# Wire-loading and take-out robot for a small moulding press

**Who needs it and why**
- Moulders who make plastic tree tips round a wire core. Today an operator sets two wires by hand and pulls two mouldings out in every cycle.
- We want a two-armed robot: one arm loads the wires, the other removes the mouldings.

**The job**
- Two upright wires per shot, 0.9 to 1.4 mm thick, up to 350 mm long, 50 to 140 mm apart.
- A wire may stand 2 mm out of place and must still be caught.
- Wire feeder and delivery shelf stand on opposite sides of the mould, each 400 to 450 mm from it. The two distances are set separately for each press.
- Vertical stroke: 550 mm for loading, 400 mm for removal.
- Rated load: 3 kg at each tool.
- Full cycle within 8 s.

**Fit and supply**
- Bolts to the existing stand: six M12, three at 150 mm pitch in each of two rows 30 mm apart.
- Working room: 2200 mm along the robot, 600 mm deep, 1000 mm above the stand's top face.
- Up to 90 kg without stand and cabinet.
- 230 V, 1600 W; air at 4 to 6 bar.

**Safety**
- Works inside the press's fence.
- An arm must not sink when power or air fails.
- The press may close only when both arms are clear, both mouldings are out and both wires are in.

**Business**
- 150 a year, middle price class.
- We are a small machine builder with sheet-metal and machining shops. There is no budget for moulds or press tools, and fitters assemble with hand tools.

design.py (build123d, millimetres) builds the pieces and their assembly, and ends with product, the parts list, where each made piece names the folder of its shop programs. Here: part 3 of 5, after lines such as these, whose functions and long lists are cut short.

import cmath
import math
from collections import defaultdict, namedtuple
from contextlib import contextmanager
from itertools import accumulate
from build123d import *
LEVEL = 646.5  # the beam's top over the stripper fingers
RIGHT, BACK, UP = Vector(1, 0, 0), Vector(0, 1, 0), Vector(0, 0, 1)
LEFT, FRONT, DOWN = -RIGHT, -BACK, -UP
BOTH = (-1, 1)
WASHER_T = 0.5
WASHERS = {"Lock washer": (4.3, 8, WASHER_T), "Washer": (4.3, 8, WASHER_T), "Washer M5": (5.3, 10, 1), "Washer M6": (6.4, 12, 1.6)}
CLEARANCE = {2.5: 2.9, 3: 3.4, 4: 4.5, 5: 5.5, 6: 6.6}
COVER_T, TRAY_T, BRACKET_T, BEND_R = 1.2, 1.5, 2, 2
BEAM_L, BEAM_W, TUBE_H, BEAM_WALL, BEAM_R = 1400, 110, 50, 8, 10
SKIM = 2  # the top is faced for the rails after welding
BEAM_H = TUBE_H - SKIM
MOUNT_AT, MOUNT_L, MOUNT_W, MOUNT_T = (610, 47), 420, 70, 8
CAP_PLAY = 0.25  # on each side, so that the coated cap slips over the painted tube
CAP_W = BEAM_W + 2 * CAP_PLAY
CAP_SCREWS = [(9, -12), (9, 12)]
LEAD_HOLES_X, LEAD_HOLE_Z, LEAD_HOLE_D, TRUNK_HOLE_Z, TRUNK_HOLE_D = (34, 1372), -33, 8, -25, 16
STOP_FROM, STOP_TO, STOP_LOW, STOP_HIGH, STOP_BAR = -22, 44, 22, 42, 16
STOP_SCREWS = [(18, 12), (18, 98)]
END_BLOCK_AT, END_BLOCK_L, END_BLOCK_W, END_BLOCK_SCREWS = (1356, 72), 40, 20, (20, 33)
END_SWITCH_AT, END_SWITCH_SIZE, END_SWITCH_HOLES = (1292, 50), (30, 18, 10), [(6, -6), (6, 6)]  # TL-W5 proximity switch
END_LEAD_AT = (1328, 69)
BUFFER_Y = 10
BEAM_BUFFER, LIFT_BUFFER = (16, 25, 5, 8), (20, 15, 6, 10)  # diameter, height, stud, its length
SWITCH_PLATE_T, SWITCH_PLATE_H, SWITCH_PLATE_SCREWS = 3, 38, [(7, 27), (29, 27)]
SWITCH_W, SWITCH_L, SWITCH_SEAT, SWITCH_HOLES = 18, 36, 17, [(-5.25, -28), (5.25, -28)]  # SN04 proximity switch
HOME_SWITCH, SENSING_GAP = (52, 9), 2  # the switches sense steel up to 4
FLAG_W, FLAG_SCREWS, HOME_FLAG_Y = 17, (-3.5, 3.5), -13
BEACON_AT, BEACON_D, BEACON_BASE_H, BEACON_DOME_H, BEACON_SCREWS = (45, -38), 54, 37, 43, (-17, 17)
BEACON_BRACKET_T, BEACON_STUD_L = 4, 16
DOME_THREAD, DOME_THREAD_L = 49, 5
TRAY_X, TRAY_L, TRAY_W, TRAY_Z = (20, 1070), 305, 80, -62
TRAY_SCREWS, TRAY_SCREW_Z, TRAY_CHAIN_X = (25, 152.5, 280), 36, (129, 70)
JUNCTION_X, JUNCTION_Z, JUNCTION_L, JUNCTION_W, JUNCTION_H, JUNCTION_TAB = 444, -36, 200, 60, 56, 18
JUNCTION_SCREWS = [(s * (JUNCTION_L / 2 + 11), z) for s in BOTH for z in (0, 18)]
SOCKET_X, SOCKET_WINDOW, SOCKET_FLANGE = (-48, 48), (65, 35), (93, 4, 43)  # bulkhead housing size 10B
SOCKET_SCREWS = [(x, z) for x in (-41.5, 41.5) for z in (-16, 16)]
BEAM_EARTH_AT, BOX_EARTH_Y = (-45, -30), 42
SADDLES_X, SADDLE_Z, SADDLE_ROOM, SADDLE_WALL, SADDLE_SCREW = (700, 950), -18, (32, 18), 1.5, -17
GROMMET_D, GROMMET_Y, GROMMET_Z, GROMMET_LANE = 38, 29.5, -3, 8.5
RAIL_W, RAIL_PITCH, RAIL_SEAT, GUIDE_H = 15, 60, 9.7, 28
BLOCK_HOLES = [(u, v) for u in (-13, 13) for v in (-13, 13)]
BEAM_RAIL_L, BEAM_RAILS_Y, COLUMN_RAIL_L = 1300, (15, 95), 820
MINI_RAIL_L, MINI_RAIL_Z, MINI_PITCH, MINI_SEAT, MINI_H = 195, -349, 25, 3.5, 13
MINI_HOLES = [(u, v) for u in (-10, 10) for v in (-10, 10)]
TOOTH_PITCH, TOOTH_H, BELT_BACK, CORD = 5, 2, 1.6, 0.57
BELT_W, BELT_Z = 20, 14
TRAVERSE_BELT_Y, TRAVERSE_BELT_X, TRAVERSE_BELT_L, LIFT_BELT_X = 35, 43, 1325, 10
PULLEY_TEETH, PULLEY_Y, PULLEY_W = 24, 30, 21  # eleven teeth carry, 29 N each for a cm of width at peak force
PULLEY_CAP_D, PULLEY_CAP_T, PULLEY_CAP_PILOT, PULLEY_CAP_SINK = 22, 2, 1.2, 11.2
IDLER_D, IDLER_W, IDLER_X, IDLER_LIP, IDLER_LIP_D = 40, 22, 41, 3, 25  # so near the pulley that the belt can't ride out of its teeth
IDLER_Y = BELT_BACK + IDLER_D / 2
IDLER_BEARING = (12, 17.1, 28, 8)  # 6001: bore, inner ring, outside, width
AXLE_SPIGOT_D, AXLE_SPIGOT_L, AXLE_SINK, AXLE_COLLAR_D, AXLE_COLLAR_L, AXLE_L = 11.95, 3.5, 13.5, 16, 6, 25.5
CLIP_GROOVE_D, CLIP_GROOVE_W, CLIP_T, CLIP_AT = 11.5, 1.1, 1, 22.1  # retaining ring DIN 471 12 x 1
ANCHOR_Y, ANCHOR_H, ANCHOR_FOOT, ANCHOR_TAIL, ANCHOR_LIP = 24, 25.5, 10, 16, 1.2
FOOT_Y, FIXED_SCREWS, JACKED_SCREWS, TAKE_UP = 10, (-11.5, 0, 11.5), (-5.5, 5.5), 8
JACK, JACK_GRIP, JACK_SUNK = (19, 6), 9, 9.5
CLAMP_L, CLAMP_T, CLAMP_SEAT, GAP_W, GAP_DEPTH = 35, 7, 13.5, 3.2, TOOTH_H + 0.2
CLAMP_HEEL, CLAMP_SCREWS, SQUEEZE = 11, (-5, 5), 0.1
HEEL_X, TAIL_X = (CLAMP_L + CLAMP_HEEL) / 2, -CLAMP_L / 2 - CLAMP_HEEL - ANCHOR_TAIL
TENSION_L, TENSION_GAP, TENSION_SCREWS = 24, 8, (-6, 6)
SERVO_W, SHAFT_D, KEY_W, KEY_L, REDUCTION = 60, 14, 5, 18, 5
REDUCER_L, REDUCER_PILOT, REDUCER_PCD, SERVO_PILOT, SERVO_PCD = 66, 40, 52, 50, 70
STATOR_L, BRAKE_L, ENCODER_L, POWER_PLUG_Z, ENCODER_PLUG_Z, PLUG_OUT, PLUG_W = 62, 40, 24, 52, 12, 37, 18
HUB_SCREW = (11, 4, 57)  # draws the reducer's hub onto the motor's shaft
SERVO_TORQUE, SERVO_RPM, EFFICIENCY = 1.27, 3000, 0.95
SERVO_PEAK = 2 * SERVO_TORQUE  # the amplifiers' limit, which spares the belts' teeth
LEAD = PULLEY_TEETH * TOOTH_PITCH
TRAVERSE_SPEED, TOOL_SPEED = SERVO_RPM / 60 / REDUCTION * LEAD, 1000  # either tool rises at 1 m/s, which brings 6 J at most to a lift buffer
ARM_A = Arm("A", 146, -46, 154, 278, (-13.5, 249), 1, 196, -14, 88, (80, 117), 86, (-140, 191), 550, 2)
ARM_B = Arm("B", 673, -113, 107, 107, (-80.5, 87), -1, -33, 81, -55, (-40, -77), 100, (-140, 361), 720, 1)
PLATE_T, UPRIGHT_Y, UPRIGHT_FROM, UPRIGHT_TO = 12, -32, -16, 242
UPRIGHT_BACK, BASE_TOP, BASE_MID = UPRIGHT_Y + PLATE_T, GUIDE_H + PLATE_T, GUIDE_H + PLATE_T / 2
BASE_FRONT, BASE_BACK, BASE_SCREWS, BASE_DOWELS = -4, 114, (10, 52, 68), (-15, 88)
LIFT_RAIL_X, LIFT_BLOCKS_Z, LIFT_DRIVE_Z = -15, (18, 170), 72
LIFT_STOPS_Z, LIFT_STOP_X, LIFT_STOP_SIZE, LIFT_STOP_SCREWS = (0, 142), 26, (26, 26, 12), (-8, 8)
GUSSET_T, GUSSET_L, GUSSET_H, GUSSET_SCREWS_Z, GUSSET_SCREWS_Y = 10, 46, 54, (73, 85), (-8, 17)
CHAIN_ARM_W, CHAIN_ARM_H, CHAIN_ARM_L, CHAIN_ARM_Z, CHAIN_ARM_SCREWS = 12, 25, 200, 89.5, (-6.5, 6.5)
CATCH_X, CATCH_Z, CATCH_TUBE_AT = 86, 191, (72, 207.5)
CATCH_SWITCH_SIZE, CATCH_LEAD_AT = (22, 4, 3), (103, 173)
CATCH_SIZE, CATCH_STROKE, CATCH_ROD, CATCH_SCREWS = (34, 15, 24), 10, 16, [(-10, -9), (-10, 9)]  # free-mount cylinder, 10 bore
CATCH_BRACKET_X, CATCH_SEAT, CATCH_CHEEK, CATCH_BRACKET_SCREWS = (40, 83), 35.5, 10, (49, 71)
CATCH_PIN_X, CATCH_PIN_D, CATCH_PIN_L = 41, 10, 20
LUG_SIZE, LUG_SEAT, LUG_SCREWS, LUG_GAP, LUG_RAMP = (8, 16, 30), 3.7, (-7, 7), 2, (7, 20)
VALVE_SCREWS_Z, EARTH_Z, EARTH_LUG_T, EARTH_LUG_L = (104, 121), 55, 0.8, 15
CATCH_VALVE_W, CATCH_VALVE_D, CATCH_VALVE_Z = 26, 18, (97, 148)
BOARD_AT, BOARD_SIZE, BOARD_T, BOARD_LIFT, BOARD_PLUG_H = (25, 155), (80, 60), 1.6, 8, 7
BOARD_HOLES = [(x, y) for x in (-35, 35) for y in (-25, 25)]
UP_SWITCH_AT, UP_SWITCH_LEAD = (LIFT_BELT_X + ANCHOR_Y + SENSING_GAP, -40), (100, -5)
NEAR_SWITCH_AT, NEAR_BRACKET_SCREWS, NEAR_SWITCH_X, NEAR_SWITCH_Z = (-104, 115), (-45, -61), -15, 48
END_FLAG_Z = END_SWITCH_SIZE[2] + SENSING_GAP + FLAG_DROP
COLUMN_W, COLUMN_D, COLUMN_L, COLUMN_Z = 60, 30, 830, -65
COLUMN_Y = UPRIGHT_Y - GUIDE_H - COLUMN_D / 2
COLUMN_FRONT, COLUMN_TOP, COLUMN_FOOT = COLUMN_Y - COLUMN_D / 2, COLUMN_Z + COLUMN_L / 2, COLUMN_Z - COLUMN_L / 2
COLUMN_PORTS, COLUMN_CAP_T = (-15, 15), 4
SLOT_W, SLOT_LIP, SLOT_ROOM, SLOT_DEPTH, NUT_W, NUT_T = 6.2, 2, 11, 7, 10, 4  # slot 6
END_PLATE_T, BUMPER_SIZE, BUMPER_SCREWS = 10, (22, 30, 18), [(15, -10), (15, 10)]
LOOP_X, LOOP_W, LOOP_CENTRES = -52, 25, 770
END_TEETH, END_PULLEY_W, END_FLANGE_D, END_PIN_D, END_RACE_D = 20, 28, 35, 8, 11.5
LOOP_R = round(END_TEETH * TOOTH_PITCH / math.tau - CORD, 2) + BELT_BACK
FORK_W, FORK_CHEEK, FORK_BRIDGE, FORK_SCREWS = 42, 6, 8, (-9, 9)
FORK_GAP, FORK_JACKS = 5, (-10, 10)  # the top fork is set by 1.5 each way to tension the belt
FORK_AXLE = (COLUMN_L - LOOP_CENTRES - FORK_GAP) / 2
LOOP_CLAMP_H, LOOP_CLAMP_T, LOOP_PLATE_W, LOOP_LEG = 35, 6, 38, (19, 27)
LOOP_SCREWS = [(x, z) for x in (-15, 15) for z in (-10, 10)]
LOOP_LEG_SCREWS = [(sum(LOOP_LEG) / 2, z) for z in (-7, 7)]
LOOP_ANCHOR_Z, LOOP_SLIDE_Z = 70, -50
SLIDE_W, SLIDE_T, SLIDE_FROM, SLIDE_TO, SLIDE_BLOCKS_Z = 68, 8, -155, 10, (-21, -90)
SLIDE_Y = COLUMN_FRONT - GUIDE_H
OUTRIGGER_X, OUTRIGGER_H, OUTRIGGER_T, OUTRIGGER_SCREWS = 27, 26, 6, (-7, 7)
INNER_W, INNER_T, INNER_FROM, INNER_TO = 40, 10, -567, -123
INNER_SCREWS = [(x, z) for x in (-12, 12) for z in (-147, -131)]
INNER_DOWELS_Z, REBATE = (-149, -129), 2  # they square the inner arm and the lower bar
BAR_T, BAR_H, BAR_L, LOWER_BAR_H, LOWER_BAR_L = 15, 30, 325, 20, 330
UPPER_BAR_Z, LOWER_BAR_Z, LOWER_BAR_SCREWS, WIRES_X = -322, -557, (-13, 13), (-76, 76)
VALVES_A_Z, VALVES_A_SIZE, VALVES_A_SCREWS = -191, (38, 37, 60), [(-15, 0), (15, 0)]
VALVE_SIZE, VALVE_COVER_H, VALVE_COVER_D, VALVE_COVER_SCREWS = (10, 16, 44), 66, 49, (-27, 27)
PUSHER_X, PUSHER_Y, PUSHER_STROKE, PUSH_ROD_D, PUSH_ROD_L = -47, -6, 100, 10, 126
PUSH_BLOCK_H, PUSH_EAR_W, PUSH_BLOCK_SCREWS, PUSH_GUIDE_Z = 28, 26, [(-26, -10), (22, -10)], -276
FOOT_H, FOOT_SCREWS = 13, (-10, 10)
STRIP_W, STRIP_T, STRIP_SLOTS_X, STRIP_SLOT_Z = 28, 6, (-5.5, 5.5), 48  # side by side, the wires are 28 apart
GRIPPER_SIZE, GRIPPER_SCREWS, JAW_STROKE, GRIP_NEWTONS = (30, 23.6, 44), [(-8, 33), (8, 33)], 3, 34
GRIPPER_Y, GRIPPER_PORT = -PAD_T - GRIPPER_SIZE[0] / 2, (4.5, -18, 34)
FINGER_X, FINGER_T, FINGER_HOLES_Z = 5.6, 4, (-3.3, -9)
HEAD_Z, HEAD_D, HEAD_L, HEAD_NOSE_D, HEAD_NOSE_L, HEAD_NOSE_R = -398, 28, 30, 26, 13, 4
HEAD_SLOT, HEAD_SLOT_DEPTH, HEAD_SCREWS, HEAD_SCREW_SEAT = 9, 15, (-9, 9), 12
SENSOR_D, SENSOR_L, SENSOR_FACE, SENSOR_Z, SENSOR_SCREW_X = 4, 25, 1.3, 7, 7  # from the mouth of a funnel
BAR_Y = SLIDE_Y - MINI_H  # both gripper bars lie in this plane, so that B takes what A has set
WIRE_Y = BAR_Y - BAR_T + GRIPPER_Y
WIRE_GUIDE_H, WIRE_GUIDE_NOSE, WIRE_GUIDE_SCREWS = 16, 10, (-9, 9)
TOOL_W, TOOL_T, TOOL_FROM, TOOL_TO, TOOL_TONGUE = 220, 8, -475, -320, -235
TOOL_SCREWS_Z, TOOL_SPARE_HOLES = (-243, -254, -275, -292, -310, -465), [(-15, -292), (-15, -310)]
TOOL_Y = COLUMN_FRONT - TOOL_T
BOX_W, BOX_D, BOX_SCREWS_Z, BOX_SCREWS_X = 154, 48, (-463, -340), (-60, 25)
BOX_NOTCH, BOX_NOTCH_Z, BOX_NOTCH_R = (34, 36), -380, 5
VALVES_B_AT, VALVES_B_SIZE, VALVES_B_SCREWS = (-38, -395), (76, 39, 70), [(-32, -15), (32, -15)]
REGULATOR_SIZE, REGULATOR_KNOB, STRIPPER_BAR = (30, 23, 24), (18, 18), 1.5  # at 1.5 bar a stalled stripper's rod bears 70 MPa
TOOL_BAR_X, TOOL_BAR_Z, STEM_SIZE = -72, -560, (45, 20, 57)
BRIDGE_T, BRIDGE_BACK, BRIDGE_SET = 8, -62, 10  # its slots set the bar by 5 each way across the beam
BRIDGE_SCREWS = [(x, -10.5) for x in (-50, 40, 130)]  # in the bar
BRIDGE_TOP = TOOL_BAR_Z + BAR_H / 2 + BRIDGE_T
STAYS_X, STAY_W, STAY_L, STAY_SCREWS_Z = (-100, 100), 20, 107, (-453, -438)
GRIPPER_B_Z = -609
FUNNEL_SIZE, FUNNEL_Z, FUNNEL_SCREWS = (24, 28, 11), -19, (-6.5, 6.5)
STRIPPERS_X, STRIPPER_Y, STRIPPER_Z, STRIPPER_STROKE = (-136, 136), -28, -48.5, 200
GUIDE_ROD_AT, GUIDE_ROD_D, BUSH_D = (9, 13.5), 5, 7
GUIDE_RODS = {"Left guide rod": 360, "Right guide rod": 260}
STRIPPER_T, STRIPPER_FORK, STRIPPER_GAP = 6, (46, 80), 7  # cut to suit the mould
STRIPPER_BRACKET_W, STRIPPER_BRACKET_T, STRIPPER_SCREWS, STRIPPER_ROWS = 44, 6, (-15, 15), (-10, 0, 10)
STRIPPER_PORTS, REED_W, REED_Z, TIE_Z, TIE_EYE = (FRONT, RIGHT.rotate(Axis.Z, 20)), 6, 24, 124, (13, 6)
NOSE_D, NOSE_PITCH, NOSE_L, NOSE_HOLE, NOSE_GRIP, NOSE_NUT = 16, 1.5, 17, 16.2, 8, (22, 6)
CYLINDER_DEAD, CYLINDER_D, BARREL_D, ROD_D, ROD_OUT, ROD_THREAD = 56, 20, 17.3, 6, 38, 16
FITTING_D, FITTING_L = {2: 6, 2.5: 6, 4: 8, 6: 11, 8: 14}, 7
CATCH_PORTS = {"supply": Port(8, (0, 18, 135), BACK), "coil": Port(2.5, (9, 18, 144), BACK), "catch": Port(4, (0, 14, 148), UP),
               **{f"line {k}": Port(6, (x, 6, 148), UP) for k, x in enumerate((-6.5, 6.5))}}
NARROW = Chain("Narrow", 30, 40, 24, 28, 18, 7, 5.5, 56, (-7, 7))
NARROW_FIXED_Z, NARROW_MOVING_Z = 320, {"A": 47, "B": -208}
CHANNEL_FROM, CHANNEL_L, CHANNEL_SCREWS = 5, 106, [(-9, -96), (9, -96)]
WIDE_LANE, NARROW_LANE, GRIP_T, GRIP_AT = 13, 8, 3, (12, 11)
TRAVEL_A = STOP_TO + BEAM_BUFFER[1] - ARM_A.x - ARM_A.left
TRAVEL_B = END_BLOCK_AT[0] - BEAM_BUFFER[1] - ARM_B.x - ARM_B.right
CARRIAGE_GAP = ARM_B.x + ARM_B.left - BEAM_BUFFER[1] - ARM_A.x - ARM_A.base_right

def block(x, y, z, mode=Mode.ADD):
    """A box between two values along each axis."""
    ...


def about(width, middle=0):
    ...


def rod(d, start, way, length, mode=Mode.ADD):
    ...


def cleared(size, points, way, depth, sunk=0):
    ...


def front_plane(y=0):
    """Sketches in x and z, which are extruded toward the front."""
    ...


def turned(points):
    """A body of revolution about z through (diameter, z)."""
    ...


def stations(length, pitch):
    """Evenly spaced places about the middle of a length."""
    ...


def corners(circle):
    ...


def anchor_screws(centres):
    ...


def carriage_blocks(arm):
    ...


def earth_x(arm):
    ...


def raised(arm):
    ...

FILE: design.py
def make_catch_cylinder():
    length, depth, height = CATCH_SIZE
    with BuildPart() as cylinder:
        Box(length, depth, height)
        chamfer(cylinder.edges().filter_by(Axis.X), 0.5)
        rod(8, (0, 0, 0), UP, height / 2 + 10)
        rod(4.1, (0, 0, 0), LEFT, length, Mode.SUBTRACT)
        rod(10, (-2, 0, 0), RIGHT, CATCH_STROKE + 6, Mode.SUBTRACT)
        for x, z in CATCH_SCREWS:
            rod(CLEARANCE[3], (x, depth / 2, z), FRONT, depth, Mode.SUBTRACT)
    return cylinder.part


def make_catch_switch():
    """Lies in the cylinder's groove, and reports that the pin is withdrawn."""
    length, width, height = CATCH_SWITCH_SIZE
    with BuildPart() as switch:
        block(about(length), about(width), (-height, 0))
    return switch.part


def make_catch_rod():
    with BuildPart() as piston:
        rod(9.9, (CATCH_STROKE - 2, 0, 0), RIGHT, 6)
        rod(4, (CATCH_STROKE, 0, 0), LEFT, CATCH_STROKE + CATCH_SIZE[0] / 2 + CATCH_ROD)
    return piston.part


def make_gripper():
    width, depth, height = GRIPPER_SIZE
    with BuildPart() as gripper:
        block(about(width), about(depth), (6, height))
        block(about(width), about(12), (0, 6))
        for side in BOTH:
            block((side, side * (11 + JAW_STROKE)), about(5.1), (0, 2), Mode.SUBTRACT)
            block((side, side * (11 + JAW_STROKE)), about(8.1), (2, 4.5), Mode.SUBTRACT)
            rod(8, (GRIPPER_PORT[1], side * GRIPPER_PORT[0], GRIPPER_PORT[2]), DOWN, 14)
        for y, z in GRIPPER_SCREWS:
            rod(4, (width / 2, y, z), LEFT, 6.5, Mode.SUBTRACT)
    return gripper.part


def make_gripper_finger():
    with BuildPart() as finger:
        block((1, 11), about(8), (2.05, 4.45))
        block((FINGER_X, FINGER_X + FINGER_T), about(5), (-12, 2.05))
        for z in FINGER_HOLES_Z:
            rod(CLEARANCE[2.5], (FINGER_X, 0, z), RIGHT, FINGER_T, Mode.SUBTRACT)
    return finger.part


def fittings(ports):
    for d, at, way in ports.values():
        rod(FITTING_D[d], at, way, FITTING_L)


def make_valve_bank(size, count, screws, screw, ports):
    """Solenoid valves side by side on their manifold, between its two port blocks."""
    width, depth, height = size
    with BuildPart() as bank:
        block(about(width), (-depth, 0), about(height))
        block(about(width), (-depth, VALVE_SIZE[1] - depth), about(VALVE_SIZE[2] + 1), Mode.SUBTRACT)
        for x in stations(count * (VALVE_SIZE[0] + 1), VALVE_SIZE[0] + 1):
            block(about(VALVE_SIZE[0], x), (-depth, 0), about(VALVE_SIZE[2]))
        for x, z in screws:
            rod(CLEARANCE[screw], (x, 0, z), FRONT, depth, Mode.SUBTRACT)
        fittings(ports)
    return bank.part


def make_stripper_regulator():
    width, depth, height = REGULATOR_SIZE
    with BuildPart() as regulator:
        block(about(width), (-depth, 0), (-height, 0))
        rod(REGULATOR_KNOB[0], (0, -depth, -height / 2), FRONT, REGULATOR_KNOB[1])
    return regulator.part


def make_catch_valve():
    with BuildPart() as valve:
        block(about(CATCH_VALVE_W), (0, CATCH_VALVE_D), CATCH_VALVE_Z)
        for z in VALVE_SCREWS_Z:
            rod(CLEARANCE[4], (0, 0, z), BACK, CATCH_VALVE_D, Mode.SUBTRACT)
        fittings(CATCH_PORTS)
    return valve.part


def make_proximity_switch():
    """Senses upward from z = 0; its back lies on y = 0."""
    with BuildPart() as switch:
        block(about(SWITCH_W), (-SWITCH_W, 0), (-SWITCH_L, 0))
        chamfer(switch.edges().group_by(Axis.Y)[0], 0.5)
        cleared(3, [(x, -SWITCH_W, z) for x, z in SWITCH_HOLES], BACK, SWITCH_W, sunk=SWITCH_W - SWITCH_SEAT)
    return switch.part


def make_end_switch():
    """Lies flat between the rails, and senses upward near its left end."""
    length, width, height = END_SWITCH_SIZE
    with BuildPart() as switch:
        block(about(length), about(width), (0, height))
        block((0, length / 2), about(width), (height - 3, height), Mode.SUBTRACT)
        cleared(3, [(x, y, 0) for x, y in END_SWITCH_HOLES], UP, height)
    return switch.part


def make_wire_sensor():
    with BuildPart() as sensor:
        rod(SENSOR_D, (0, 0, 0), RIGHT, SENSOR_L)
    return sensor.part


def make_earth_lug():
    with BuildPart() as lug:
        rod(8, (0, 0, 0), UP, EARTH_LUG_T)
        block((0, EARTH_LUG_L), about(4), (0, EARTH_LUG_T))
        rod(3.6, (EARTH_LUG_L, 0, 2), LEFT, 8)
        Hole(2.15)
    return lug.part


def make_socket():
    (width, height), (length, flange, across) = SOCKET_WINDOW, SOCKET_FLANGE
    with BuildPart() as socket:
        block(about(length), (0, flange), about(across))
        with BuildSketch(front_plane()):
            RectangleRounded(73, across, 4)
        extrude(amount=-29)
        with BuildSketch(front_plane()):
            RectangleRounded(width - 0.8, height - 0.8, 2)
        extrude(amount=42)
        block(about(width), (12, 29), about(height), Mode.SUBTRACT)
        block(about(4, 10), (12, 29), (height / 2 - 3, height / 2))  # key
        for x, z in SOCKET_SCREWS:
            rod(CLEARANCE[4], (x, 0, z), BACK, flange, Mode.SUBTRACT)
    return socket.part


def make_beacon_base():
    with BuildPart() as base:
        turned([(0, 0), (BEACON_D - 6, 0), (BEACON_D - 2, 3), (BEACON_D, BEACON_BASE_H), (0, BEACON_BASE_H)])
        rod(DOME_THREAD, (0, 0, BEACON_BASE_H), UP, DOME_THREAD_L)
        for x in BEACON_SCREWS:
            rod(4, (x, 0, 0), DOWN, BEACON_STUD_L)
    return base.part


def make_beacon_dome():
    with BuildPart() as dome:
        Cone(BEACON_D / 2, BEACON_D / 2 - 3, BEACON_DOME_H, align=(Align.CENTER, Align.CENTER, Align.MIN))
        fillet(dome.edges().sort_by(Axis.Z)[-1], 18)
        offset(amount=-3, openings=dome.faces().sort_by(Axis.Z)[0])
        rod(DOME_THREAD, (0, 0, 0), UP, DOME_THREAD_L + 1, Mode.SUBTRACT)
    return dome.part


# ---------------------------------------------------------------- Putting it together

PLACES, BODIES = defaultdict(list), defaultdict(list)
JOINS, JOINTS, STOPS, LOOPS, COUPLES, DRIVES, TOOLS, CABLES, ORDER = ([] for _ in range(9))
BENCHES = [ORDER]


@contextmanager
def aside(name, way, travel):
    """What is put inside is built on the bench, and then comes in as one."""
    BENCHES.append([])
    yield
    steps = BENCHES.pop()
    BENCHES[-1] += [{"group": name, "steps": steps}, {"put": ["@" + name], "from": list(way), "travel": travel}]


class Site:
    """A frame on one body, in which pieces are put in their order of assembly."""

    def __init__(self, place, body):
        self.place, self.body = place, body

    def at(self, x=0, y=0, z=0, x_dir=RIGHT, z_dir=UP):
        return Site(self.place * Plane((x, y, z), x_dir=x_dir, z_dir=z_dir).location, self.body)

    def on(self, body):
        return Site(self.place, body)

    def point(self, x=0, y=0, z=0):
        return [round(v, 4) for v in (self.place * Pos(x, y, z)).position]

    def way(self, v):
        return [round(c, 6) for c in ((self.place * Pos(*v)).position - self.place.position).normalized()]

    def via(self, x, y, z, way):
        return [self.body, self.point(x, y, z), self.way(way)]

    def port(self, port, sense=1):
        """The mouth of a fitting, for a line that leaves it (1) or enters it (-1)."""
        return self.via(*(Vector(port.at) + port.way * FITTING_L), port.way * sense)

    def copy(self, piece):
        PLACES[piece].append(self.place)
        BODIES[self.body].append(f"{piece}-{len(PLACES[piece])}")
        return BODIES[self.body][-1]

    def step(self, names, way=None, travel=80):
        how = {"in_place": way} if isinstance(way, str) else {"from": self.way(way), "travel": travel} if way is not None else {}
        BENCHES[-1].append({"put": names, **how})
        return names

    def put(self, piece, way=None, travel=80):
        return self.step([self.copy(piece)], way, travel)[0]

    def fix(self, piece, points, way, travel=30):
        """Screws, nuts or pins whose axes point out along the way."""
        return self.step([self.at(*p, x_dir=None, z_dir=way).copy(piece) for p in points], way, travel)

    def fix_on(self, washer, piece, points, way, travel=30):
        """Screws with a washer under each head."""
        self.fix(washer, points, way)
        return self.fix(piece, [Vector(p) + way * WASHERS[washer][2] for p in points], way, travel)

    def joint(self, name, kind, axis, **more):
        """Starts a body of that name here."""
        JOINTS.append({"name": name, "type": kind, "on": self.body, "moves": name, "at": self.point(), "axis": self.way(axis), **more})
        return self.on(name)


def placed(piece, shape):
    return [place * shape for place in PLACES[piece]]


BEAM = Site(Pos(0, 0, LEVEL), "frame")
TRAVERSE_BELT = BEAM.at(TRAVERSE_BELT_X, TRAVERSE_BELT_Y)
RANGES = {"traverse A": (TRAVEL_A, TRAVEL_B + CARRIAGE_GAP), "traverse B": (TRAVEL_A - CARRIAGE_GAP, TRAVEL_B),
          "lift A": ARM_A.lift, "lift B": ARM_B.lift}


def stop(joint, end, *between):
    STOPS.append({"joint": joint, "at": RANGES[joint][end], "between": list(between)})


def air_drive(joint, parts, newtons, speed):
    """Rated at the working pressure, 5 bar but for the strippers; the peak is a fifth more."""
    DRIVES.append({"joint": joint, "by": parts, "rated": newtons, "peak": round(1.2 * newtons), "speed": speed})


def idler_seat(site, side):
    return site.at(side * IDLER_X, IDLER_Y, GUIDE_H, x_dir=RIGHT * side, z_dir=DOWN)


def lift_drive(car):
    return car.at(LIFT_BELT_X, UPRIGHT_Y - GUIDE_H, LIFT_DRIVE_Z, UP, BACK)


def fit_axles(site):
    axles = [idler_seat(site, side).put("Idler axle", UP) for side in BOTH]
    for side in BOTH:
        idler_seat(site, side).fix("Countersunk screw M6x16", [(0, 0, -PLATE_T)], DOWN)
    return axles

def fit_servo(site, axles, joint, speed, braked, sense):
    """Reducer, pulley, idlers and servo of one axis; sense tells whether the belt or the drive travels."""
    flange = site.at(0, PULLEY_Y, BASE_TOP)
    motor = flange.at(z=REDUCER_L, x_dir=LEFT if joint == "lift B" else RIGHT)
    shaft, rotor = flange.joint(f"{joint} pulley", "hinge", UP), flange.joint(f"{joint} rotor", "hinge", UP)
    _, output, sun = flange.step([flange.copy("Reducer case"), shaft.copy("Reducer output"), rotor.copy("Reducer input")], UP)
    flange.fix("Screw M5x16", [(x, y, 5.5 - PLATE_T) for x, y in corners(REDUCER_PCD)], DOWN)
    belt = shaft.at(z=BELT_Z - BASE_TOP)
    shaft.at(z=-24.5).put("Key", RIGHT, 8)
    pulley = belt.at(z=-PULLEY_W / 2).put("Drive pulley", DOWN)
    cap = belt.at(z=-PULLEY_W / 2 - PULLEY_CAP_T)
    cap.put("Pulley cap", DOWN)
    cap.fix("Countersunk screw M5x16", [(0, 0, 0)], DOWN)
    wrap = site.at(z=BELT_Z).put("Lift belt wrap" if braked else "Traverse belt wrap", "threaded")  # laid round before the idlers go on
    run = f"Lift belt {joint[-1]}-1" if braked else "Traverse belt-1"
    for side, axle in zip(BOTH, axles):
        seat = idler_seat(site, side)
        drum = seat.joint(f"{joint} idler {(side + 3) // 2}", "hinge", UP)
        with aside(drum.body, seat.way(UP), 40):
            idler = drum.at(z=AXLE_COLLAR_L - IDLER_LIP).put("Idler")
            for z in (AXLE_COLLAR_L, AXLE_COLLAR_L + IDLER_BEARING[3]):
                _, outer = seat.step([seat.at(z=z).copy("Idler bearing inner"), drum.at(z=z).copy("Idler bearing outer")], UP)
                JOINS.append([outer, idler, "press"])  # against the lip, with retaining compound
        JOINS.append([seat.at(z=CLIP_AT, x_dir=LEFT).put("Clip", UP, 20), axle, "snap"])
        COUPLES.append({"follows": drum.body, "drive": joint, "between": [idler, run], "friction": True})
    servo = [motor.copy("Servo stator"), motor.on(rotor.body).copy("Servo rotor"), motor.at(z=STATOR_L + BRAKE_L * braked).copy("Servo encoder")]
    motor.step(servo + ([motor.at(z=STATOR_L).copy("Servo brake")] if braked else []), UP)
    motor.fix("Screw M5x16", [(x, y, 7) for x, y in corners(SERVO_PCD)], UP, 130)
    rotor.fix("Screw M4x12", [HUB_SCREW], BACK, 40)
    JOINS.append([servo[1], sun, "clamp"])
    newtons = REDUCTION * EFFICIENCY * 2000 * math.pi / LEAD
    DRIVES.append({"joint": joint, "by": servo[:2], "rated": int(SERVO_TORQUE * newtons), "peak": int(SERVO_PEAK * newtons),
                   "speed": speed, "brake": braked})
    COUPLES.append({"follows": rotor.body, "drive": shaft.body, "ratio": REDUCTION, "between": [sun, output], "unit": True})
    # Wrap and run are one open belt, along which the pulley climbs by its teeth
    COUPLES.insert(0, {"follows": shaft.body, "drive": joint, "ratio": sense * 360 / LEAD, "between": [pulley, run], "belt": wrap})


def clamp_belt(anchor, end):
    anchor.step([anchor.at(0, SQUEEZE, BELT_Z, LEFT * end, DOWN * end).copy("Belt clamp")], UP)
    anchor.fix("Screw M5x20", [(end * HEEL_X, CLAMP_SEAT, BELT_Z + z) for z in CLAMP_SCREWS], BACK, ANCHOR_Y + CLAMP_T)


def hang_belt(site, piece, centres):
    """Clamps an open belt to its fixed anchor; the site lies at its other end."""
    end = site.at(centres)
    end.put("Fixed anchor", UP)
    end.fix("Screw M5x16", [(x, FOOT_Y, ANCHOR_FOOT) for x in FIXED_SCREWS], UP, 40)
    site.at(centres / 2, 0, BELT_Z).put(piece, "threaded")
    clamp_belt(end, 1)


def close_belt(site):
    """This anchor is jacked to 650 N, above the drive's peak force, before its screws are tightened."""
    site.put("Belt anchor", UP)
    site.fix("Screw M5x16", [(x, FOOT_Y, ANCHOR_FOOT) for x in JACKED_SCREWS], UP, 40)
    clamp_belt(site, -1)


def fit_switch(site, piece="Proximity switch", screw="Screw M3x20"):
    site.put(piece, FRONT)
    site.fix(screw, [(x, -SWITCH_SEAT, z) for x, z in SWITCH_HOLES], FRONT)


def fit_flag(site, piece="Switch flag"):
    site.put(piece, RIGHT, 40)
    site.fix("Screw M3x10", [(SWITCH_PLATE_T, y, 0) for y in FLAG_SCREWS], RIGHT)


def fit_earth(site, screw="Button screw M4x8"):
    """A lug on a bare spot; gives the point where its wire ends."""
    site.put("Lock washer", UP, 12)
    site.at(z=WASHER_T).put("Earth lug", UP, 12)
    if screw:
        site.fix(screw, [(0, 0, WASHER_T + EARTH_LUG_T)], UP)
    return site.via(EARTH_LUG_L, 0, WASHER_T + 2, LEFT)


def build_beam():
    JOINS.append([BEAM.put("Beam"), BEAM.at(*MOUNT_AT, -BEAM_H).put("Mounting plate", DOWN), "weld"])  # MIG fillets
    for y in BEAM_RAILS_Y:
        rail = BEAM.at(BEAM_L / 2, y)
        rail.put("Beam rail", UP)
        rail.fix("Screw M4x16", [(x, 0, RAIL_SEAT) for x in stations(BEAM_RAIL_L, RAIL_PITCH)], UP)


def run_blocks_on(arm):
    traverse = f"traverse {arm.name}"
    out_of_the_way = {"traverse B": TRAVEL_B} if arm is ARM_A else {"traverse A": TRAVEL_A}
    BEAM.at(arm.x, BEAM_RAILS_Y[0], RAIL_SEAT).joint(traverse, "slide", RIGHT, range=RANGES[traverse], after=out_of_the_way)
    car = BEAM.at(arm.x).on(traverse)
    for x, y in carriage_blocks(arm)[::-arm.side]:
        car.at(x, y).put("Guide block", LEFT * arm.side, 850)
    return car


def build_carriage(arm, car):
    """The slack traverse belt is laced while the underside is open, and then the carriage is lowered onto its blocks."""
    traverse, lift = car.body, f"lift {arm.name}"
    drive = car.at(arm.motor_x, TRAVERSE_BELT_Y)
    with aside(f"carriage {arm.name}", UP, 80):
        base = car.at(z=GUIDE_H).put(f"Base {arm.name}")
        traverse_axles = fit_axles(drive)
        car.step([car.at(x, UPRIGHT_BACK, BASE_TOP).copy("Gusset") for x in arm.gussets], UP)
        car.fix("Screw M4x16", [(x, y, GUIDE_H + 4.5) for x in arm.gussets for y in GUSSET_SCREWS_Y], DOWN)
        JOINS.extend([pin, base, "press"] for pin in car.fix("Dowel", [(x, UPRIGHT_BACK + 8, BASE_MID) for x in BASE_DOWELS], FRONT))
        with aside(f"upright {arm.name}", FRONT, 260):
            lift_axles = fit_upright(arm, car)
        car.fix("Screw M6x16", [(x, UPRIGHT_Y + 6.5, BASE_MID) for x in BASE_SCREWS], FRONT)
        car.fix("Screw M4x16", [(x, UPRIGHT_Y + 4.5, z) for x in arm.gussets for z in GUSSET_SCREWS_Z], FRONT)
        fit_servo(lift_drive(car), lift_axles, lift, TOOL_SPEED / arm.stages, True, -1)
        fit_servo(drive, traverse_axles, traverse, TRAVERSE_SPEED, False, 1)
        if arm is ARM_B:
            buffer, = car.fix("Beam buffer", [(arm.left, BUFFER_Y, BASE_MID)], LEFT)
            stop("traverse B", 0, buffer, "Base A-1")
            stop("traverse A", 1, "Base A-1", buffer)
            bracket = car.at(*NEAR_SWITCH_AT, BASE_TOP)
            bracket.put("Switch bracket", UP)
            bracket.fix("Screw M4x12", [(0, y, SWITCH_PLATE_T) for y in NEAR_BRACKET_SCREWS], UP)
            fit_switch(bracket.at(NEAR_SWITCH_X, 0, NEAR_SWITCH_Z))
            flag = car.at(arm.base_right + SWITCH_PLATE_T, END_SWITCH_AT[1], END_FLAG_Z, LEFT)  # reaches back under the base
            flag.put("Switch flag", DOWN)
            flag.fix("Screw M3x10", [(0, y, 0) for y in FLAG_SCREWS], LEFT)
    car.fix("Screw M4x12", [(x + a, y + b, BASE_TOP - 4.5) for x, y in carriage_blocks(arm) for a, b in BLOCK_HOLES], UP, 20)
    car.at(arm.chain_arm_x, UPRIGHT_BACK, CHAIN_ARM_Z).put("Chain arm", BACK, 200)
    car.fix("Screw M5x16", [(arm.chain_arm_x, UPRIGHT_Y + 5.5, CHAIN_ARM_Z + z) for z in CHAIN_ARM_SCREWS], FRONT)


def fit_upright(arm, car):
    face, sunk = car.at(y=UPRIGHT_Y), UPRIGHT_BACK - 4.5
    face.put(f"Upright {arm.name}")
    face.step([car.at(LIFT_RAIL_X, UPRIGHT_Y - GUIDE_H, z, UP, BACK).copy("Guide block") for z in LIFT_BLOCKS_Z], FRONT)
    car.fix("Screw M4x12", [(LIFT_RAIL_X + a, sunk, z + b) for z in LIFT_BLOCKS_Z for a, b in BLOCK_HOLES], BACK)
    for z, way, end, anchor in zip(LIFT_STOPS_Z, (DOWN, UP), (1, 0), ("Belt anchor", "Fixed anchor")):
        face.at(LIFT_STOP_X, 0, z).put("Stop block", FRONT)
        car.fix("Screw M5x20", [(LIFT_STOP_X + x, UPRIGHT_BACK - 5.5, z) for x in LIFT_STOP_SCREWS], BACK)
        buffer, = face.fix("Lift buffer", [(LIFT_STOP_X, -LIFT_STOP_SIZE[1] / 2, z + way.Z * LIFT_STOP_SIZE[2] / 2)], way, 12)
        stop(f"lift {arm.name}", end, f"{anchor}-{2 if arm is ARM_A else 3}", buffer)
    axles = fit_axles(lift_drive(car))
    catch_site(arm, car).put("Catch bracket", FRONT)
    car.fix("Screw M5x16", [(arm.side * x, UPRIGHT_BACK - 5.5, CATCH_Z) for x in CATCH_BRACKET_SCREWS], BACK)
    fit_switch(face.at(UP_SWITCH_AT[0], 0, UP_SWITCH_AT[1], UP, LEFT), "Arm up switch", "Screw M3x25")  # senses the lower belt anchor
    board = board_site(car)
    board.fix("Standoff", [(x, y, -BOARD_LIFT) for x, y in BOARD_HOLES], UP)
    board.put("Terminal board", UP)
    board.fix("Button screw M3x6", [(x, y, BOARD_T) for x, y in BOARD_HOLES], UP)
    car.at(arm.gussets[1], UPRIGHT_BACK).put("Catch valve", BACK)
    car.fix("Screw M4x30", [(arm.gussets[1], UPRIGHT_BACK + CATCH_VALVE_D, z) for z in VALVE_SCREWS_Z], BACK)
    fit_earth(car.at(earth_x(arm), UPRIGHT_BACK, EARTH_Z, UP, BACK))
    fit_narrow_end(car.at(arm.chain_x, UPRIGHT_BACK, NARROW_FIXED_Z, LEFT), chain_site(arm, NARROW), "fixed")
    if arm is ARM_A:
        car.at(LOOP_X, COLUMN_Y + LOOP_R, LOOP_ANCHOR_Z).put("Loop clamp", FRONT)
        car.fix("Screw M4x16", [(LOOP_X + x, sunk, LOOP_ANCHOR_Z + z) for x, z in LOOP_LEG_SCREWS], BACK)
    return axles


def catch_site(arm, car):
    return car.at(0, UPRIGHT_Y, CATCH_Z, RIGHT * arm.side, UP * arm.side)


def board_site(car):
    return car.at(BOARD_AT[0], UPRIGHT_BACK + BOARD_LIFT, BOARD_AT[1], LEFT, BACK)


def fit_narrow_end(bracket, end, which):
    with aside(f"{which} chain end on {bracket.body}", bracket.way(FRONT), 60):
        bracket.put("Chain bracket")
        bracket.step([end.copy(f"Narrow {which} end")], FRONT)
        bracket.fix("Button screw M4x10", [(x, -BRACKET_T - 3, -NARROW.hole_at) for x in NARROW.holes], FRONT)
        bracket.fix("Lock nut M4", [(x, 0, -NARROW.hole_at) for x in NARROW.holes], BACK)
    if which == "fixed":
        bracket.at(0, -BRACKET_T, CHANNEL_SCREWS[0][1]).put("Cord grip", FRONT)
        bracket.fix("Screw M4x12", [(x, -BRACKET_T - GRIP_T, z) for x, z in CHANNEL_SCREWS], FRONT)
    else:
        bracket.fix("Button screw M4x8", [(x, -BRACKET_T, z) for x, z in CHANNEL_SCREWS], FRONT)


def fit_column_rail(site):
    site.at(z=-SLOT_LIP).put("Nut strip", RIGHT, COLUMN_L + 10)
    site.put("Column rail", UP)
    site.fix("Screw M4x16", [(x, 0, RAIL_SEAT) for x in stations(COLUMN_RAIL_L, RAIL_PITCH)], UP)


def slide_in_nuts(slot, places, travel, piece="Slot nut"):
    """Slot nuts, which run in along the site's x."""
    for x in sorted(places):
        slot.at(x).put(piece, RIGHT, travel)


def build_column(arm, car):
    name, back = f"lift {arm.name}", COLUMN_Y + COLUMN_D / 2
    car.at(LIFT_RAIL_X, back + RAIL_SEAT, LIFT_DRIVE_Z).joint(name, "slide", UP, range=arm.lift)
    lift = car.on(name)
    anchor_z = LIFT_STOPS_Z[0] - LIFT_STOP_SIZE[2] / 2 - LIFT_BUFFER[1] - arm.lift[1] - CLAMP_L / 2
    belt = lift.at(LIFT_BELT_X, back, anchor_z, UP, BACK)
    jack = TAIL_X - TENSION_GAP - TENSION_L / 2
    lug = lift.at(arm.side * COLUMN_W / 2, COLUMN_Y, CATCH_Z + (CATCH_PIN_D + LUG_SIZE[2]) / 2 + LUG_GAP - raised(arm), RIGHT * arm.side)
    with aside(f"column {arm.name}", UP, COLUMN_L):
        lift.at(0, COLUMN_Y, COLUMN_Z).put("Column")
        fit_column_rail(lift.at(LIFT_RAIL_X, back, COLUMN_Z, UP, BACK))
        nuts = anchor_screws(arm.belt_l) + [jack + x for x in TENSION_SCREWS]
        slide_in_nuts(belt.at(y=FOOT_Y), nuts, COLUMN_L, "Anchor nut")
        slide_in_nuts(lug.at(x_dir=UP, z_dir=RIGHT), LUG_SCREWS, COLUMN_L)
        if arm is ARM_A:
            fit_column_rail(lift.at(0, COLUMN_FRONT, COLUMN_Z, UP, FRONT))
        else:
            slide_in_nuts(lift.at(0, COLUMN_FRONT, 0, UP, FRONT), TOOL_SCREWS_Z, COLUMN_L)
        lug.put("Catch lug", RIGHT)
        lug.fix("Screw M4x10", [(LUG_SEAT, 0, z) for z in LUG_SCREWS], RIGHT)
    hang_belt(belt, f"Lift belt {arm.name}", arm.belt_l)
    close_belt(belt)
    belt.at(jack).put("Tension block", UP)
    belt.fix("Screw M5x16", [(jack + x, FOOT_Y, ANCHOR_FOOT) for x in TENSION_SCREWS], UP)
    belt.at(jack + TENSION_L / 2, *JACK, UP, RIGHT).put("Nut M4", RIGHT, 30)  # so that the block also backs the anchor against the buffer
    belt.fix("Screw M4x40", [(jack - TENSION_L / 2, *JACK)], LEFT, 50)
    # The parking catch: without air, its spring pushes the pin under the lug of the raised column. Elsewhere the brake holds.
    cylinder = car.at(arm.side * CATCH_X, COLUMN_Y, CATCH_Z, RIGHT * arm.side)
    piston = cylinder.joint(f"catch {arm.name}", "slide", LEFT, range=(0, CATCH_STROKE))
    with aside(piston.body, RIGHT * arm.side, 60):
        parts = [cylinder.copy("Catch cylinder"), piston.copy("Catch rod"), cylinder.at(z=-CATCH_SIZE[2] / 2).copy("Catch switch")]
        air_drive(piston.body, cylinder.step(parts)[:2], 26, 100)
        piston.at(CATCH_PIN_X - CATCH_X, x_dir=UP, z_dir=RIGHT).put("Catch pin", DOWN)
    catch_site(arm, car).fix("Screw M3x20", [(CATCH_X + x, -CATCH_SEAT - CATCH_SIZE[1], z) for x, z in CATCH_SCREWS], FRONT)
    return lift


def fit_end_pulley(axle, name):
    wheel = axle.at(x_dir=RIGHT.rotate(Axis.Z, 180 / END_TEETH)).joint(name, "hinge", UP)
    pulley, _ = axle.step([wheel.copy("End pulley"), axle.at(z=-END_PULLEY_W / 2).copy("End pulley races")], UP)
    for way in (DOWN, UP):
        axle.at(*(way * END_PULLEY_W / 2), z_dir=way).put("Shim", UP)
    return pulley


def build_second_stage(car, lift):
    forks = []
    for z, way in ((COLUMN_FOOT, DOWN), (COLUMN_TOP, UP)):
        if way is UP:
            lift.at(0, COLUMN_FRONT - RAIL_SEAT, LOOP_SLIDE_Z).joint("slide A", "slide", UP, range=ARM_A.lift)
            slide = lift.on("slide A")
            for block_z in sorted(SLIDE_BLOCKS_Z):
                slide.at(0, COLUMN_FRONT, block_z, UP, FRONT).put("Guide block", RIGHT, 500)
        end = lift.at(0, COLUMN_Y, z, z_dir=way)
        end.put("End plate", UP)
        end.fix("Screw M6x16", [(x, 0, END_PLATE_T - 6.5) for x in COLUMN_PORTS], UP)
        gap = FORK_GAP * (way is UP)
        forks.append(end.at(LOOP_X, 0, -gap, z_dir=DOWN))
        forks[-1].put("Pulley fork", LEFT)
        end.fix("Screw M5x16" if gap else "Screw M5x12", [(LOOP_X + x, 0, END_PLATE_T - 5.5) for x in FORK_SCREWS], UP)
    end.at(BUMPER_SCREWS[0][0], 0, END_PLATE_T).put("Top bumper", UP)
    end.fix("Screw M3x12", [(x, y, END_PLATE_T + 6) for x, y in BUMPER_SCREWS], UP)
    axles = [fork.at(z=FORK_AXLE, x_dir=BACK, z_dir=RIGHT) for fork in forks]
    with aside("doubling belt", FRONT, 80):
        bottom, top = (fit_end_pulley(axle, name) for axle, name in zip(axles, ("bottom pulley", "top pulley")))
        loop = lift.at(LOOP_X, COLUMN_Y, COLUMN_Z - FORK_GAP / 2, UP, RIGHT).put("Doubling belt", "wound")
    COUPLES.append({"follows": "top pulley", "drive": "bottom pulley", "ratio": 1, "between": [top, bottom], "belt": loop})
    for fork, axle in zip(forks, axles):
        axle.at(z=-FORK_W / 2 + 1).put("Pulley pin", DOWN)
        fork.fix("Set screw M3x8", [((FORK_CHEEK - FORK_W) / 2, -END_PIN_D / 2 - 8, FORK_AXLE)], FRONT)
    # The top fork's two screws draw the belt taut, and two set screws lock it against them.
    end.fix("Set screw M4x25", [(LOOP_X, y, 25 - FORK_GAP) for y in FORK_JACKS], UP)
    end.fix("Nut M4", [(LOOP_X, y, END_PLATE_T) for y in FORK_JACKS], UP)
    front = slide.at(LOOP_X, COLUMN_Y - LOOP_R, LOOP_SLIDE_Z, z_dir=DOWN)
    front.put("Loop clamp", BACK)
    # The rear strand stands still on the carriage, so the front one takes the slide as far again as the column goes.
    COUPLES.append({"follows": "slide A", "drive": "lift A", "ratio": 1, "between": ["Loop plate-2", "Loop plate-1"], "belt": loop})
    for clamp in (car.at(LOOP_X, COLUMN_Y + LOOP_R, LOOP_ANCHOR_Z), front):
        clamp.at(y=-BELT_BACK).put("Loop plate", LEFT)
        clamp.fix("Screw M4x14", [(x, LOOP_CLAMP_T, z) for x, z in LOOP_SCREWS], BACK, 15)
    face = slide.at(y=SLIDE_Y)
    face.put("Slide plate", FRONT)
    face.fix("Screw M4x8", [(a, 4.2 - SLIDE_T, z + b) for z in SLIDE_BLOCKS_Z for a, b in BLOCK_HOLES], FRONT)
    face.fix("Screw M4x12", [(LOOP_X + x, 4.2 - SLIDE_T, LOOP_SLIDE_Z + z) for x, z in LOOP_LEG_SCREWS], FRONT)
    outrigger = face.at(z=NARROW_MOVING_Z["A"] + CHANNEL_SCREWS[0][1])
    outrigger.put("Chain outrigger", RIGHT)
    outrigger.fix("Screw M4x12", [(OUTRIGGER_X, 4.2 - SLIDE_T, z) for z in OUTRIGGER_SCREWS], FRONT)
    inner = face.put("Inner arm", DOWN)
    JOINS.extend([pin, inner, "press"] for pin in face.fix("Dowel", [(0, INNER_T - 1, z) for z in INNER_DOWELS_Z], FRONT))
    face.fix("Screw M5x12", [(x, 5 - SLIDE_T, z) for x, z in INNER_SCREWS], FRONT)
    return face


def fit_sensor(mouth):
    mouth.at(SENSOR_FACE, 0, SENSOR_Z).put("Wire sensor", RIGHT, 30)
    mouth.fix("Set screw M3x4", [(SENSOR_SCREW_X, 0, SENSOR_Z - SENSOR_D / 2 - 4)], DOWN)


def fit_reed(site, barrel):
    """It lies where the piston is when the rod is drawn in."""
    switch, tie = site.put("Reed switch", BACK, 12), site.put("Switch tie", "tied")
    JOINS.extend([tie, held, "tie"] for held in (switch, barrel))


def fit_gripper(strip, piece, name, bar_z):
    """A parallel gripper with its jaws, on a slotted strip that is clamped to a crossbar."""
    with aside(name, FRONT, 60):
        strip.put(piece)
        gripper = strip.at(y=GRIPPER_Y, x_dir=BACK)
        fingers = [gripper.at(x_dir=way).joint(f"{name} {hand}", "slide", RIGHT, range=(0, JAW_STROKE)) for hand, way in (("left", LEFT), ("right", RIGHT))]
        with aside(name + " with jaws", FRONT, 60):
            body, *slides = gripper.step([gripper.copy("Gripper"), *[finger.copy("Gripper finger") for finger in fingers]])
            for finger, part in zip(fingers, slides):
                air_drive(finger.body, [body, part], GRIP_NEWTONS, 30)  # one piston works both fingers
                finger.at(FINGER_X).put("Jaw", DOWN)
                finger.fix("Button screw M2.5x8", [(FINGER_X + FINGER_T, 0, z) for z in FINGER_HOLES_Z], RIGHT)
        strip.fix("Screw M4x8", [(x, -4.2, z) for x, z in GRIPPER_SCREWS], BACK)
        if piece == "Head bracket":
            head = gripper.at(z=-STRIP_T)
            head.put("Wire head", DOWN)
            head.fix("Screw M2.5x16", [(0, y, -HEAD_SCREW_SEAT) for y in HEAD_SCREWS], DOWN, 40)
            fit_sensor(head.at(z=-HEAD_L))
        else:
            funnel = gripper.at(z=FUNNEL_Z)
            funnel.put("Wire funnel", DOWN)
            funnel.fix("Screw M3x16", [(-GRIPPER_Y - STRIP_T / 2, y, -FUNNEL_SIZE[2]) for y in FUNNEL_SCREWS], DOWN)
            fit_sensor(funnel.at(z=-FUNNEL_SIZE[2]))
    strip.fix_on("Washer", "Screw M4x12", [(x, -STRIP_T, bar_z) for x in STRIP_SLOTS_X], FRONT)


def build_loader(face):
    """Two grippers hold the wires upright over their guides; the pusher draws them down into the mould."""
    valves = face.at(z=VALVES_A_Z)
    valves.put("Valve bank A", FRONT)
    valves.fix("Screw M3x30", [(x, VALVE_SIZE[1] - VALVES_A_SIZE[1], z) for x, z in VALVES_A_SCREWS], FRONT, 50)
    valves.put("Valve cover", FRONT)
    for side in BOTH:
        valves.fix("Button screw M3x6", [(side * (INNER_W / 2 + COVER_T), INNER_T / 2, z) for z in VALVE_COVER_SCREWS], RIGHT * side)
    rail = face.at(0, 0, MINI_RAIL_Z, UP, FRONT)
    rail.put("Miniature rail", UP)
    rail.fix("Screw M3x10", [(x, 0, MINI_SEAT) for x in stations(MINI_RAIL_L, MINI_PITCH)], UP)
    face.at(0, -5, UPPER_BAR_Z).joint("pusher", "slide", DOWN, range=(0, PUSHER_STROKE))
    pusher = face.on("pusher")
    for z in (PUSH_GUIDE_Z, UPPER_BAR_Z):
        pusher.at(0, 0, z, UP, FRONT).put("Miniature block", LEFT, MINI_RAIL_L + 10)
    bar = pusher.at(0, -MINI_H, UPPER_BAR_Z)
    nose = pusher.at(PUSHER_X, PUSHER_Y, UPPER_BAR_Z + BAR_H / 2 + PUSH_BLOCK_H, FRONT)
    with aside("pusher", FRONT, 80):
        bar.at(z=BAR_H / 2).put("Pusher block")
        air_drive("pusher", nose.step([nose.on(face.body).copy("Pusher rod"), nose.copy("Pusher cylinder")], UP, 150), 86, 300)
        nose.fix("Nose nut", [(0, 0, -NOSE_GRIP)], DOWN, 150)
        fit_reed(nose.at(z=PUSHER_STROKE + REED_Z, x_dir=BACK), "Pusher cylinder-1")
    bar.fix("Screw M3x12", [(x, 6 - BAR_T, PUSH_GUIDE_Z - UPPER_BAR_Z + z) for x, z in MINI_HOLES if z < 0], FRONT)
    TOOLS.append({"on": bar.put("Upper bar", FRONT), "at": face.point(0, WIRE_Y - SLIDE_Y, HEAD_Z), "payload_kg": 3})
    bar.fix("Screw M3x12", [(x, 6 - BAR_T, z) for x, z in MINI_HOLES], FRONT)
    bar.fix("Screw M4x30", [(x, y, BAR_H / 2 + PUSH_BLOCK_H - 6) for x, y in PUSH_BLOCK_SCREWS], UP, 38)
    foot = face.at(z=LOWER_BAR_Z + LOWER_BAR_H / 2)
    foot.at(PUSHER_X, PUSHER_Y, FOOT_H + PUSH_ROD_L).put("Thin nut M6", DOWN)
    foot.at(PUSHER_X, PUSHER_Y, FOOT_H).put("Push rod", DOWN)
    foot.put("Foot block", FRONT)
    foot.fix("Screw M5x16", [(PUSHER_X, PUSHER_Y, 5.5)], DOWN)
    foot.fix("Screw M4x20", [(x, 4.5 - BAR_T, FOOT_H / 2) for x in FOOT_SCREWS], FRONT)
    lower = face.at(0, REBATE, LOWER_BAR_Z)
    lower.put("Lower bar", FRONT)
    slide_in_nuts(bar.at(y=-BAR_T, z_dir=FRONT), [x + a for x in WIRES_X for a in STRIP_SLOTS_X], BAR_L)
    slide_in_nuts(lower.at(y=-BAR_T, z_dir=FRONT), [x + a for x in WIRES_X for a in WIRE_GUIDE_SCREWS], BAR_L)
    lower.fix("Screw M4x12", [(x, SLOT_DEPTH + 4 - BAR_T, 0) for x in LOWER_BAR_SCREWS], FRONT)
    for k, x in enumerate(WIRES_X, 1):
        drop = UPPER_BAR_Z - HEAD_Z - STRIP_T
        fit_gripper(bar.at(x, -BAR_T, -drop), "Head bracket", f"gripper A{k}", drop)
        guide = lower.at(x, -BAR_T)
        guide.put("Wire guide", FRONT)
        guide.fix_on("Washer", "Screw M4x12", [(a, -STRIP_T, 0) for a in WIRE_GUIDE_SCREWS], FRONT)


def build_remover(lift):
    """Two grippers take the mouldings by their wires; the strippers push them off onto the shelf."""
    cap = lift.at(0, COLUMN_Y, COLUMN_TOP)
    cap.put("Column cap", UP)
    cap.fix("Screw M6x16", [(x, 0, COLUMN_CAP_T) for x in COLUMN_PORTS], UP)
    lift.at(y=COLUMN_FRONT).put("Tool plate", FRONT)
    face = lift.at(y=TOOL_Y)
    face.fix("Screw M4x10", [(0, 4.2, z) for z in TOOL_SCREWS_Z], FRONT)
    lift.step([lift.at(x, COLUMN_FRONT, BRIDGE_TOP).copy("Stay") for x in STAYS_X], BACK)
    face.fix("Screw M5x12", [(x, 5, z) for x in STAYS_X for z in STAY_SCREWS_Z], FRONT)
    lift.at(0, COLUMN_Y, COLUMN_FOOT).put("Stem", DOWN)
    bar, bridge = lift.at(TOOL_BAR_X, BAR_Y, TOOL_BAR_Z), lift.at(z=BRIDGE_TOP)
    with aside("tool bar", DOWN, 80):
        TOOLS.append({"on": bar.put("Tool bar"), "at": bar.point(0, GRIPPER_Y - BAR_T, GRIPPER_B_Z - TOOL_BAR_Z), "payload_kg": 3})
        bridge.put("Bridge plate", UP)
        bar.fix("Screw M5x16", [(x, y, BAR_H / 2 + BRIDGE_T) for x, y in BRIDGE_SCREWS], UP)
    bridge.fix_on("Washer M6", "Screw M6x80", [(x, COLUMN_Y, -BRIDGE_T) for x in COLUMN_PORTS], DOWN, 120)
    bridge.fix_on("Washer M5", "Screw M5x20", [(x, COLUMN_Y, -BRIDGE_T) for x in STAYS_X], DOWN)
    nuts = [x + a for x in WIRES_X for a in STRIP_SLOTS_X] + [x + a for x in STRIPPERS_X for a in STRIPPER_SCREWS]
    slide_in_nuts(bar.at(y=-BAR_T, z_dir=FRONT), nuts, BAR_L)
    valves = face.at(VALVES_B_AT[0], 0, VALVES_B_AT[1])
    valves.step([valves.copy("Valve bank B"), valves.at(z=-VALVES_B_SIZE[2] / 2).copy("Stripper regulator")], FRONT)
    valves.fix("Screw M4x30", [(x, VALVE_SIZE[1] - VALVES_B_SIZE[1], z) for x, z in VALVES_B_SCREWS], FRONT, 50)
    with aside("valve box", FRONT, 80):
        box = face.put("Valve box")
        for x in (0, BOX_W):
            JOINS.append([face.at(x - (TOOL_W + COVER_T) / 2, 0, BOX_NOTCH_Z).put("Edge trim", BACK), box, "glue"])
    face.fix("Button screw M3x6", [(-TOOL_W / 2 - COVER_T, TOOL_T / 2, z) for z in BOX_SCREWS_Z], LEFT)
    face.fix("Button screw M3x6", [(x, TOOL_T / 2, TOOL_FROM - COVER_T) for x in BOX_SCREWS_X], DOWN)
    for k, (wire, x, ports, shaft) in enumerate(zip(WIRES_X, STRIPPERS_X, STRIPPER_PORTS, GUIDE_RODS), 1):
        fit_gripper(bar.at(wire, -BAR_T, GRIPPER_B_Z - TOOL_BAR_Z), "Gripper plate", f"gripper B{k}", TOOL_BAR_Z - GRIPPER_B_Z)
        bracket = bar.at(x, -BAR_T)
        guide = bracket.at(-math.copysign(GUIDE_ROD_AT[0], x), STRIPPER_Y + GUIDE_ROD_AT[1], STRIPPER_Z)
        with aside(f"stripper bracket {k}", FRONT, 80):
            JOINS.append([bracket.put("Stripper bracket"), guide.at(z=-NOSE_GRIP).put("Guide bush", DOWN), "press"])
        bracket.fix("Screw M4x12", [(a, -STRIPPER_BRACKET_T, 0) for a in STRIPPER_SCREWS], FRONT)
        nose = bracket.at(0, STRIPPER_Y, STRIPPER_Z, ports)
        piston = nose.joint(f"stripper {k}", "slide", DOWN, range=(0, STRIPPER_STROKE))
        air_drive(piston.body, nose.step([nose.copy("Stripper cylinder"), piston.copy("Stripper rod")], UP), 20 * STRIPPER_BAR, 300)
        nose.fix("Nose nut", [(0, 0, -NOSE_GRIP)], DOWN, 50)
        piston.at(z=STRIPPER_T - ROD_OUT).put("Thin nut M6", DOWN)
        finger = bracket.at(0, STRIPPER_Y, STRIPPER_Z - ROD_OUT + STRIPPER_T / 2, LEFT * x, DOWN * x).on(piston.body)
        bracket.step([finger.copy("Stripper finger")], DOWN)
        guide.at(z=-ROD_OUT).on(piston.body).put(shaft, UP, GUIDE_RODS[shaft])
        barrel = f"Stripper cylinder-{k}"
        fit_reed(bracket.at(0, STRIPPER_Y, STRIPPER_Z + STRIPPER_STROKE + REED_Z), barrel)
        JOINS.append([bracket.at(0, STRIPPER_Y, STRIPPER_Z + TIE_Z, ports).put("Hose tie", "tied"), barrel, "tie"])

def close_beam():
    close_belt(TRAVERSE_BELT)
    BEAM.put("End stop", UP)
    end = BEAM.at(*END_BLOCK_AT)
    end.put("End block", UP)
    BEAM.fix("Screw M5x20", [(x, y, 14) for x, y in STOP_SCREWS], UP, 50)
    end.fix("Screw M5x20", [(x, 0, 14) for x in END_BLOCK_SCREWS], UP, 50)
    BEAM.fix("Screw M4x20", [(STOP_FROM + JACK_SUNK, TRAVERSE_BELT_Y + JACK[0], JACK[1])], LEFT, 50)
    stop("traverse A", 0, "Base A-1", *BEAM.fix("Beam buffer", [(STOP_TO, BUFFER_Y, BASE_MID)], RIGHT, 12))
    stop("traverse B", 1, "Base B-1", *end.fix("Beam buffer", [(0, 0, BASE_MID)], LEFT))
    BEAM.put("Switch plate", FRONT)
    BEAM.fix("Screw M5x12", [(x, -SWITCH_PLATE_T, z) for x, z in SWITCH_PLATE_SCREWS], FRONT)
    fit_switch(BEAM.at(HOME_SWITCH[0], -SWITCH_PLATE_T, HOME_SWITCH[1]))
    switch = BEAM.at(*END_SWITCH_AT)
    switch.put("End switch", UP)
    switch.fix("Screw M3x12", [(x, y, END_SWITCH_SIZE[2] - 3) for x, y in END_SWITCH_HOLES], UP)
    for x, inward in ((0, RIGHT), (BEAM_L, LEFT)):
        cap = BEAM.at(x, BEAM_W / 2, -BEAM_H / 2, inward)
        with aside("right cap" if x else "left cap", -inward, 60):
            nose = cap.put("Cap nose")
            for side in BOTH:
                JOINS.append([cap.at(y=side * (CAP_W + TRAY_T) / 2).put("Cap cheek", BACK * side), nose, "weld"])  # TIG, ground flush
        for side in BOTH:
            screw, seat = "Button screw M4x8", CAP_W / 2 + TRAY_T
            if x and side > 0:
                BEAM.at(x, -CAP_PLAY).put("Beacon bracket", FRONT)
                screw, seat = "Button screw M4x12", seat + BEACON_BRACKET_T
            cap.fix(screw, [(a, side * seat, z) for a, z in CAP_SCREWS], BACK * side)
    beacon = BEAM.at(BEAM_L + BEACON_AT[0], BEACON_AT[1] - CAP_PLAY)
    beacon.put("Beacon base", UP)
    beacon.at(z=BEACON_BASE_H).put("Beacon dome", UP)
    beacon.fix("Lock nut M4", [(x, 0, -BEACON_BRACKET_T) for x in BEACON_SCREWS], DOWN)
    for x in TRAY_X:
        tray = BEAM.at(x, BEAM_W, TRAY_Z)
        tray.put("Chain tray", BACK)
        tray.fix("Button screw M5x8", [(a, TRAY_T, TRAY_SCREW_Z) for a in TRAY_SCREWS], BACK)
    for x in SADDLES_X:
        BEAM.at(x, BEAM_W, SADDLE_Z).put("Cable saddle", BACK)
        BEAM.fix("Button screw M4x8", [(x, BEAM_W + SADDLE_WALL, SADDLE_Z + SADDLE_SCREW)], BACK)
    grommets = BEAM.fix("Lead grommet", [(x, BEAM_WALL, LEAD_HOLE_Z) for x in LEAD_HOLES_X], FRONT)
    grommets = grommets + BEAM.fix("Top grommet", [(*END_LEAD_AT, SKIM - BEAM_WALL)], UP)
    grommets = grommets + BEAM.fix("Trunk grommet", [(JUNCTION_X, BEAM_W - BEAM_WALL, TRUNK_HOLE_Z)], BACK)
    JOINS.extend([grommet, "Beam-1", "snap"] for grommet in grommets)
    box = BEAM.at(JUNCTION_X, BEAM_W + TRAY_T, JUNCTION_Z)
    box.at(y=-TRAY_T).put("Box back", BACK)
    on_beam = fit_earth(BEAM.at(JUNCTION_X + BEAM_EARTH_AT[0], BEAM_W, BEAM_EARTH_AT[1], RIGHT, BACK))
    with aside("connector box", BACK, 80):
        shell = box.put("Connector box")
        stud = box.at(0, BOX_EARTH_Y, JUNCTION_H / 2 - TRAY_T, FRONT, DOWN)
        stud.fix("Button screw M4x10", [(0, 0, -TRAY_T)], DOWN)
        on_box = fit_earth(stud, screw=None)
        stud.fix("Lock nut M4", [(0, 0, WASHER_T + EARTH_LUG_T)], UP, 15)
        for side, x in zip(BOTH, SOCKET_X):
            box.at(x, JUNCTION_W).put("Socket", BACK)
            box.fix("Button screw M4x12", [(x + a, JUNCTION_W + SOCKET_FLANGE[1], z) for a, z in SOCKET_SCREWS], BACK)
            box.fix("Lock nut M4", [(x + a, JUNCTION_W - TRAY_T, z) for a, z in SOCKET_SCREWS], FRONT)
            entry = box.at(side * (JUNCTION_L / 2 - TRAY_T), GROMMET_Y, GROMMET_Z, BACK, RIGHT * side)
            JOINS.append([entry.put("Grommet", UP, 30), shell, "snap"])
    box.fix("Button screw M4x10", [(x, TRAY_T, z) for x, z in JUNCTION_SCREWS], BACK)
    return on_beam, on_box
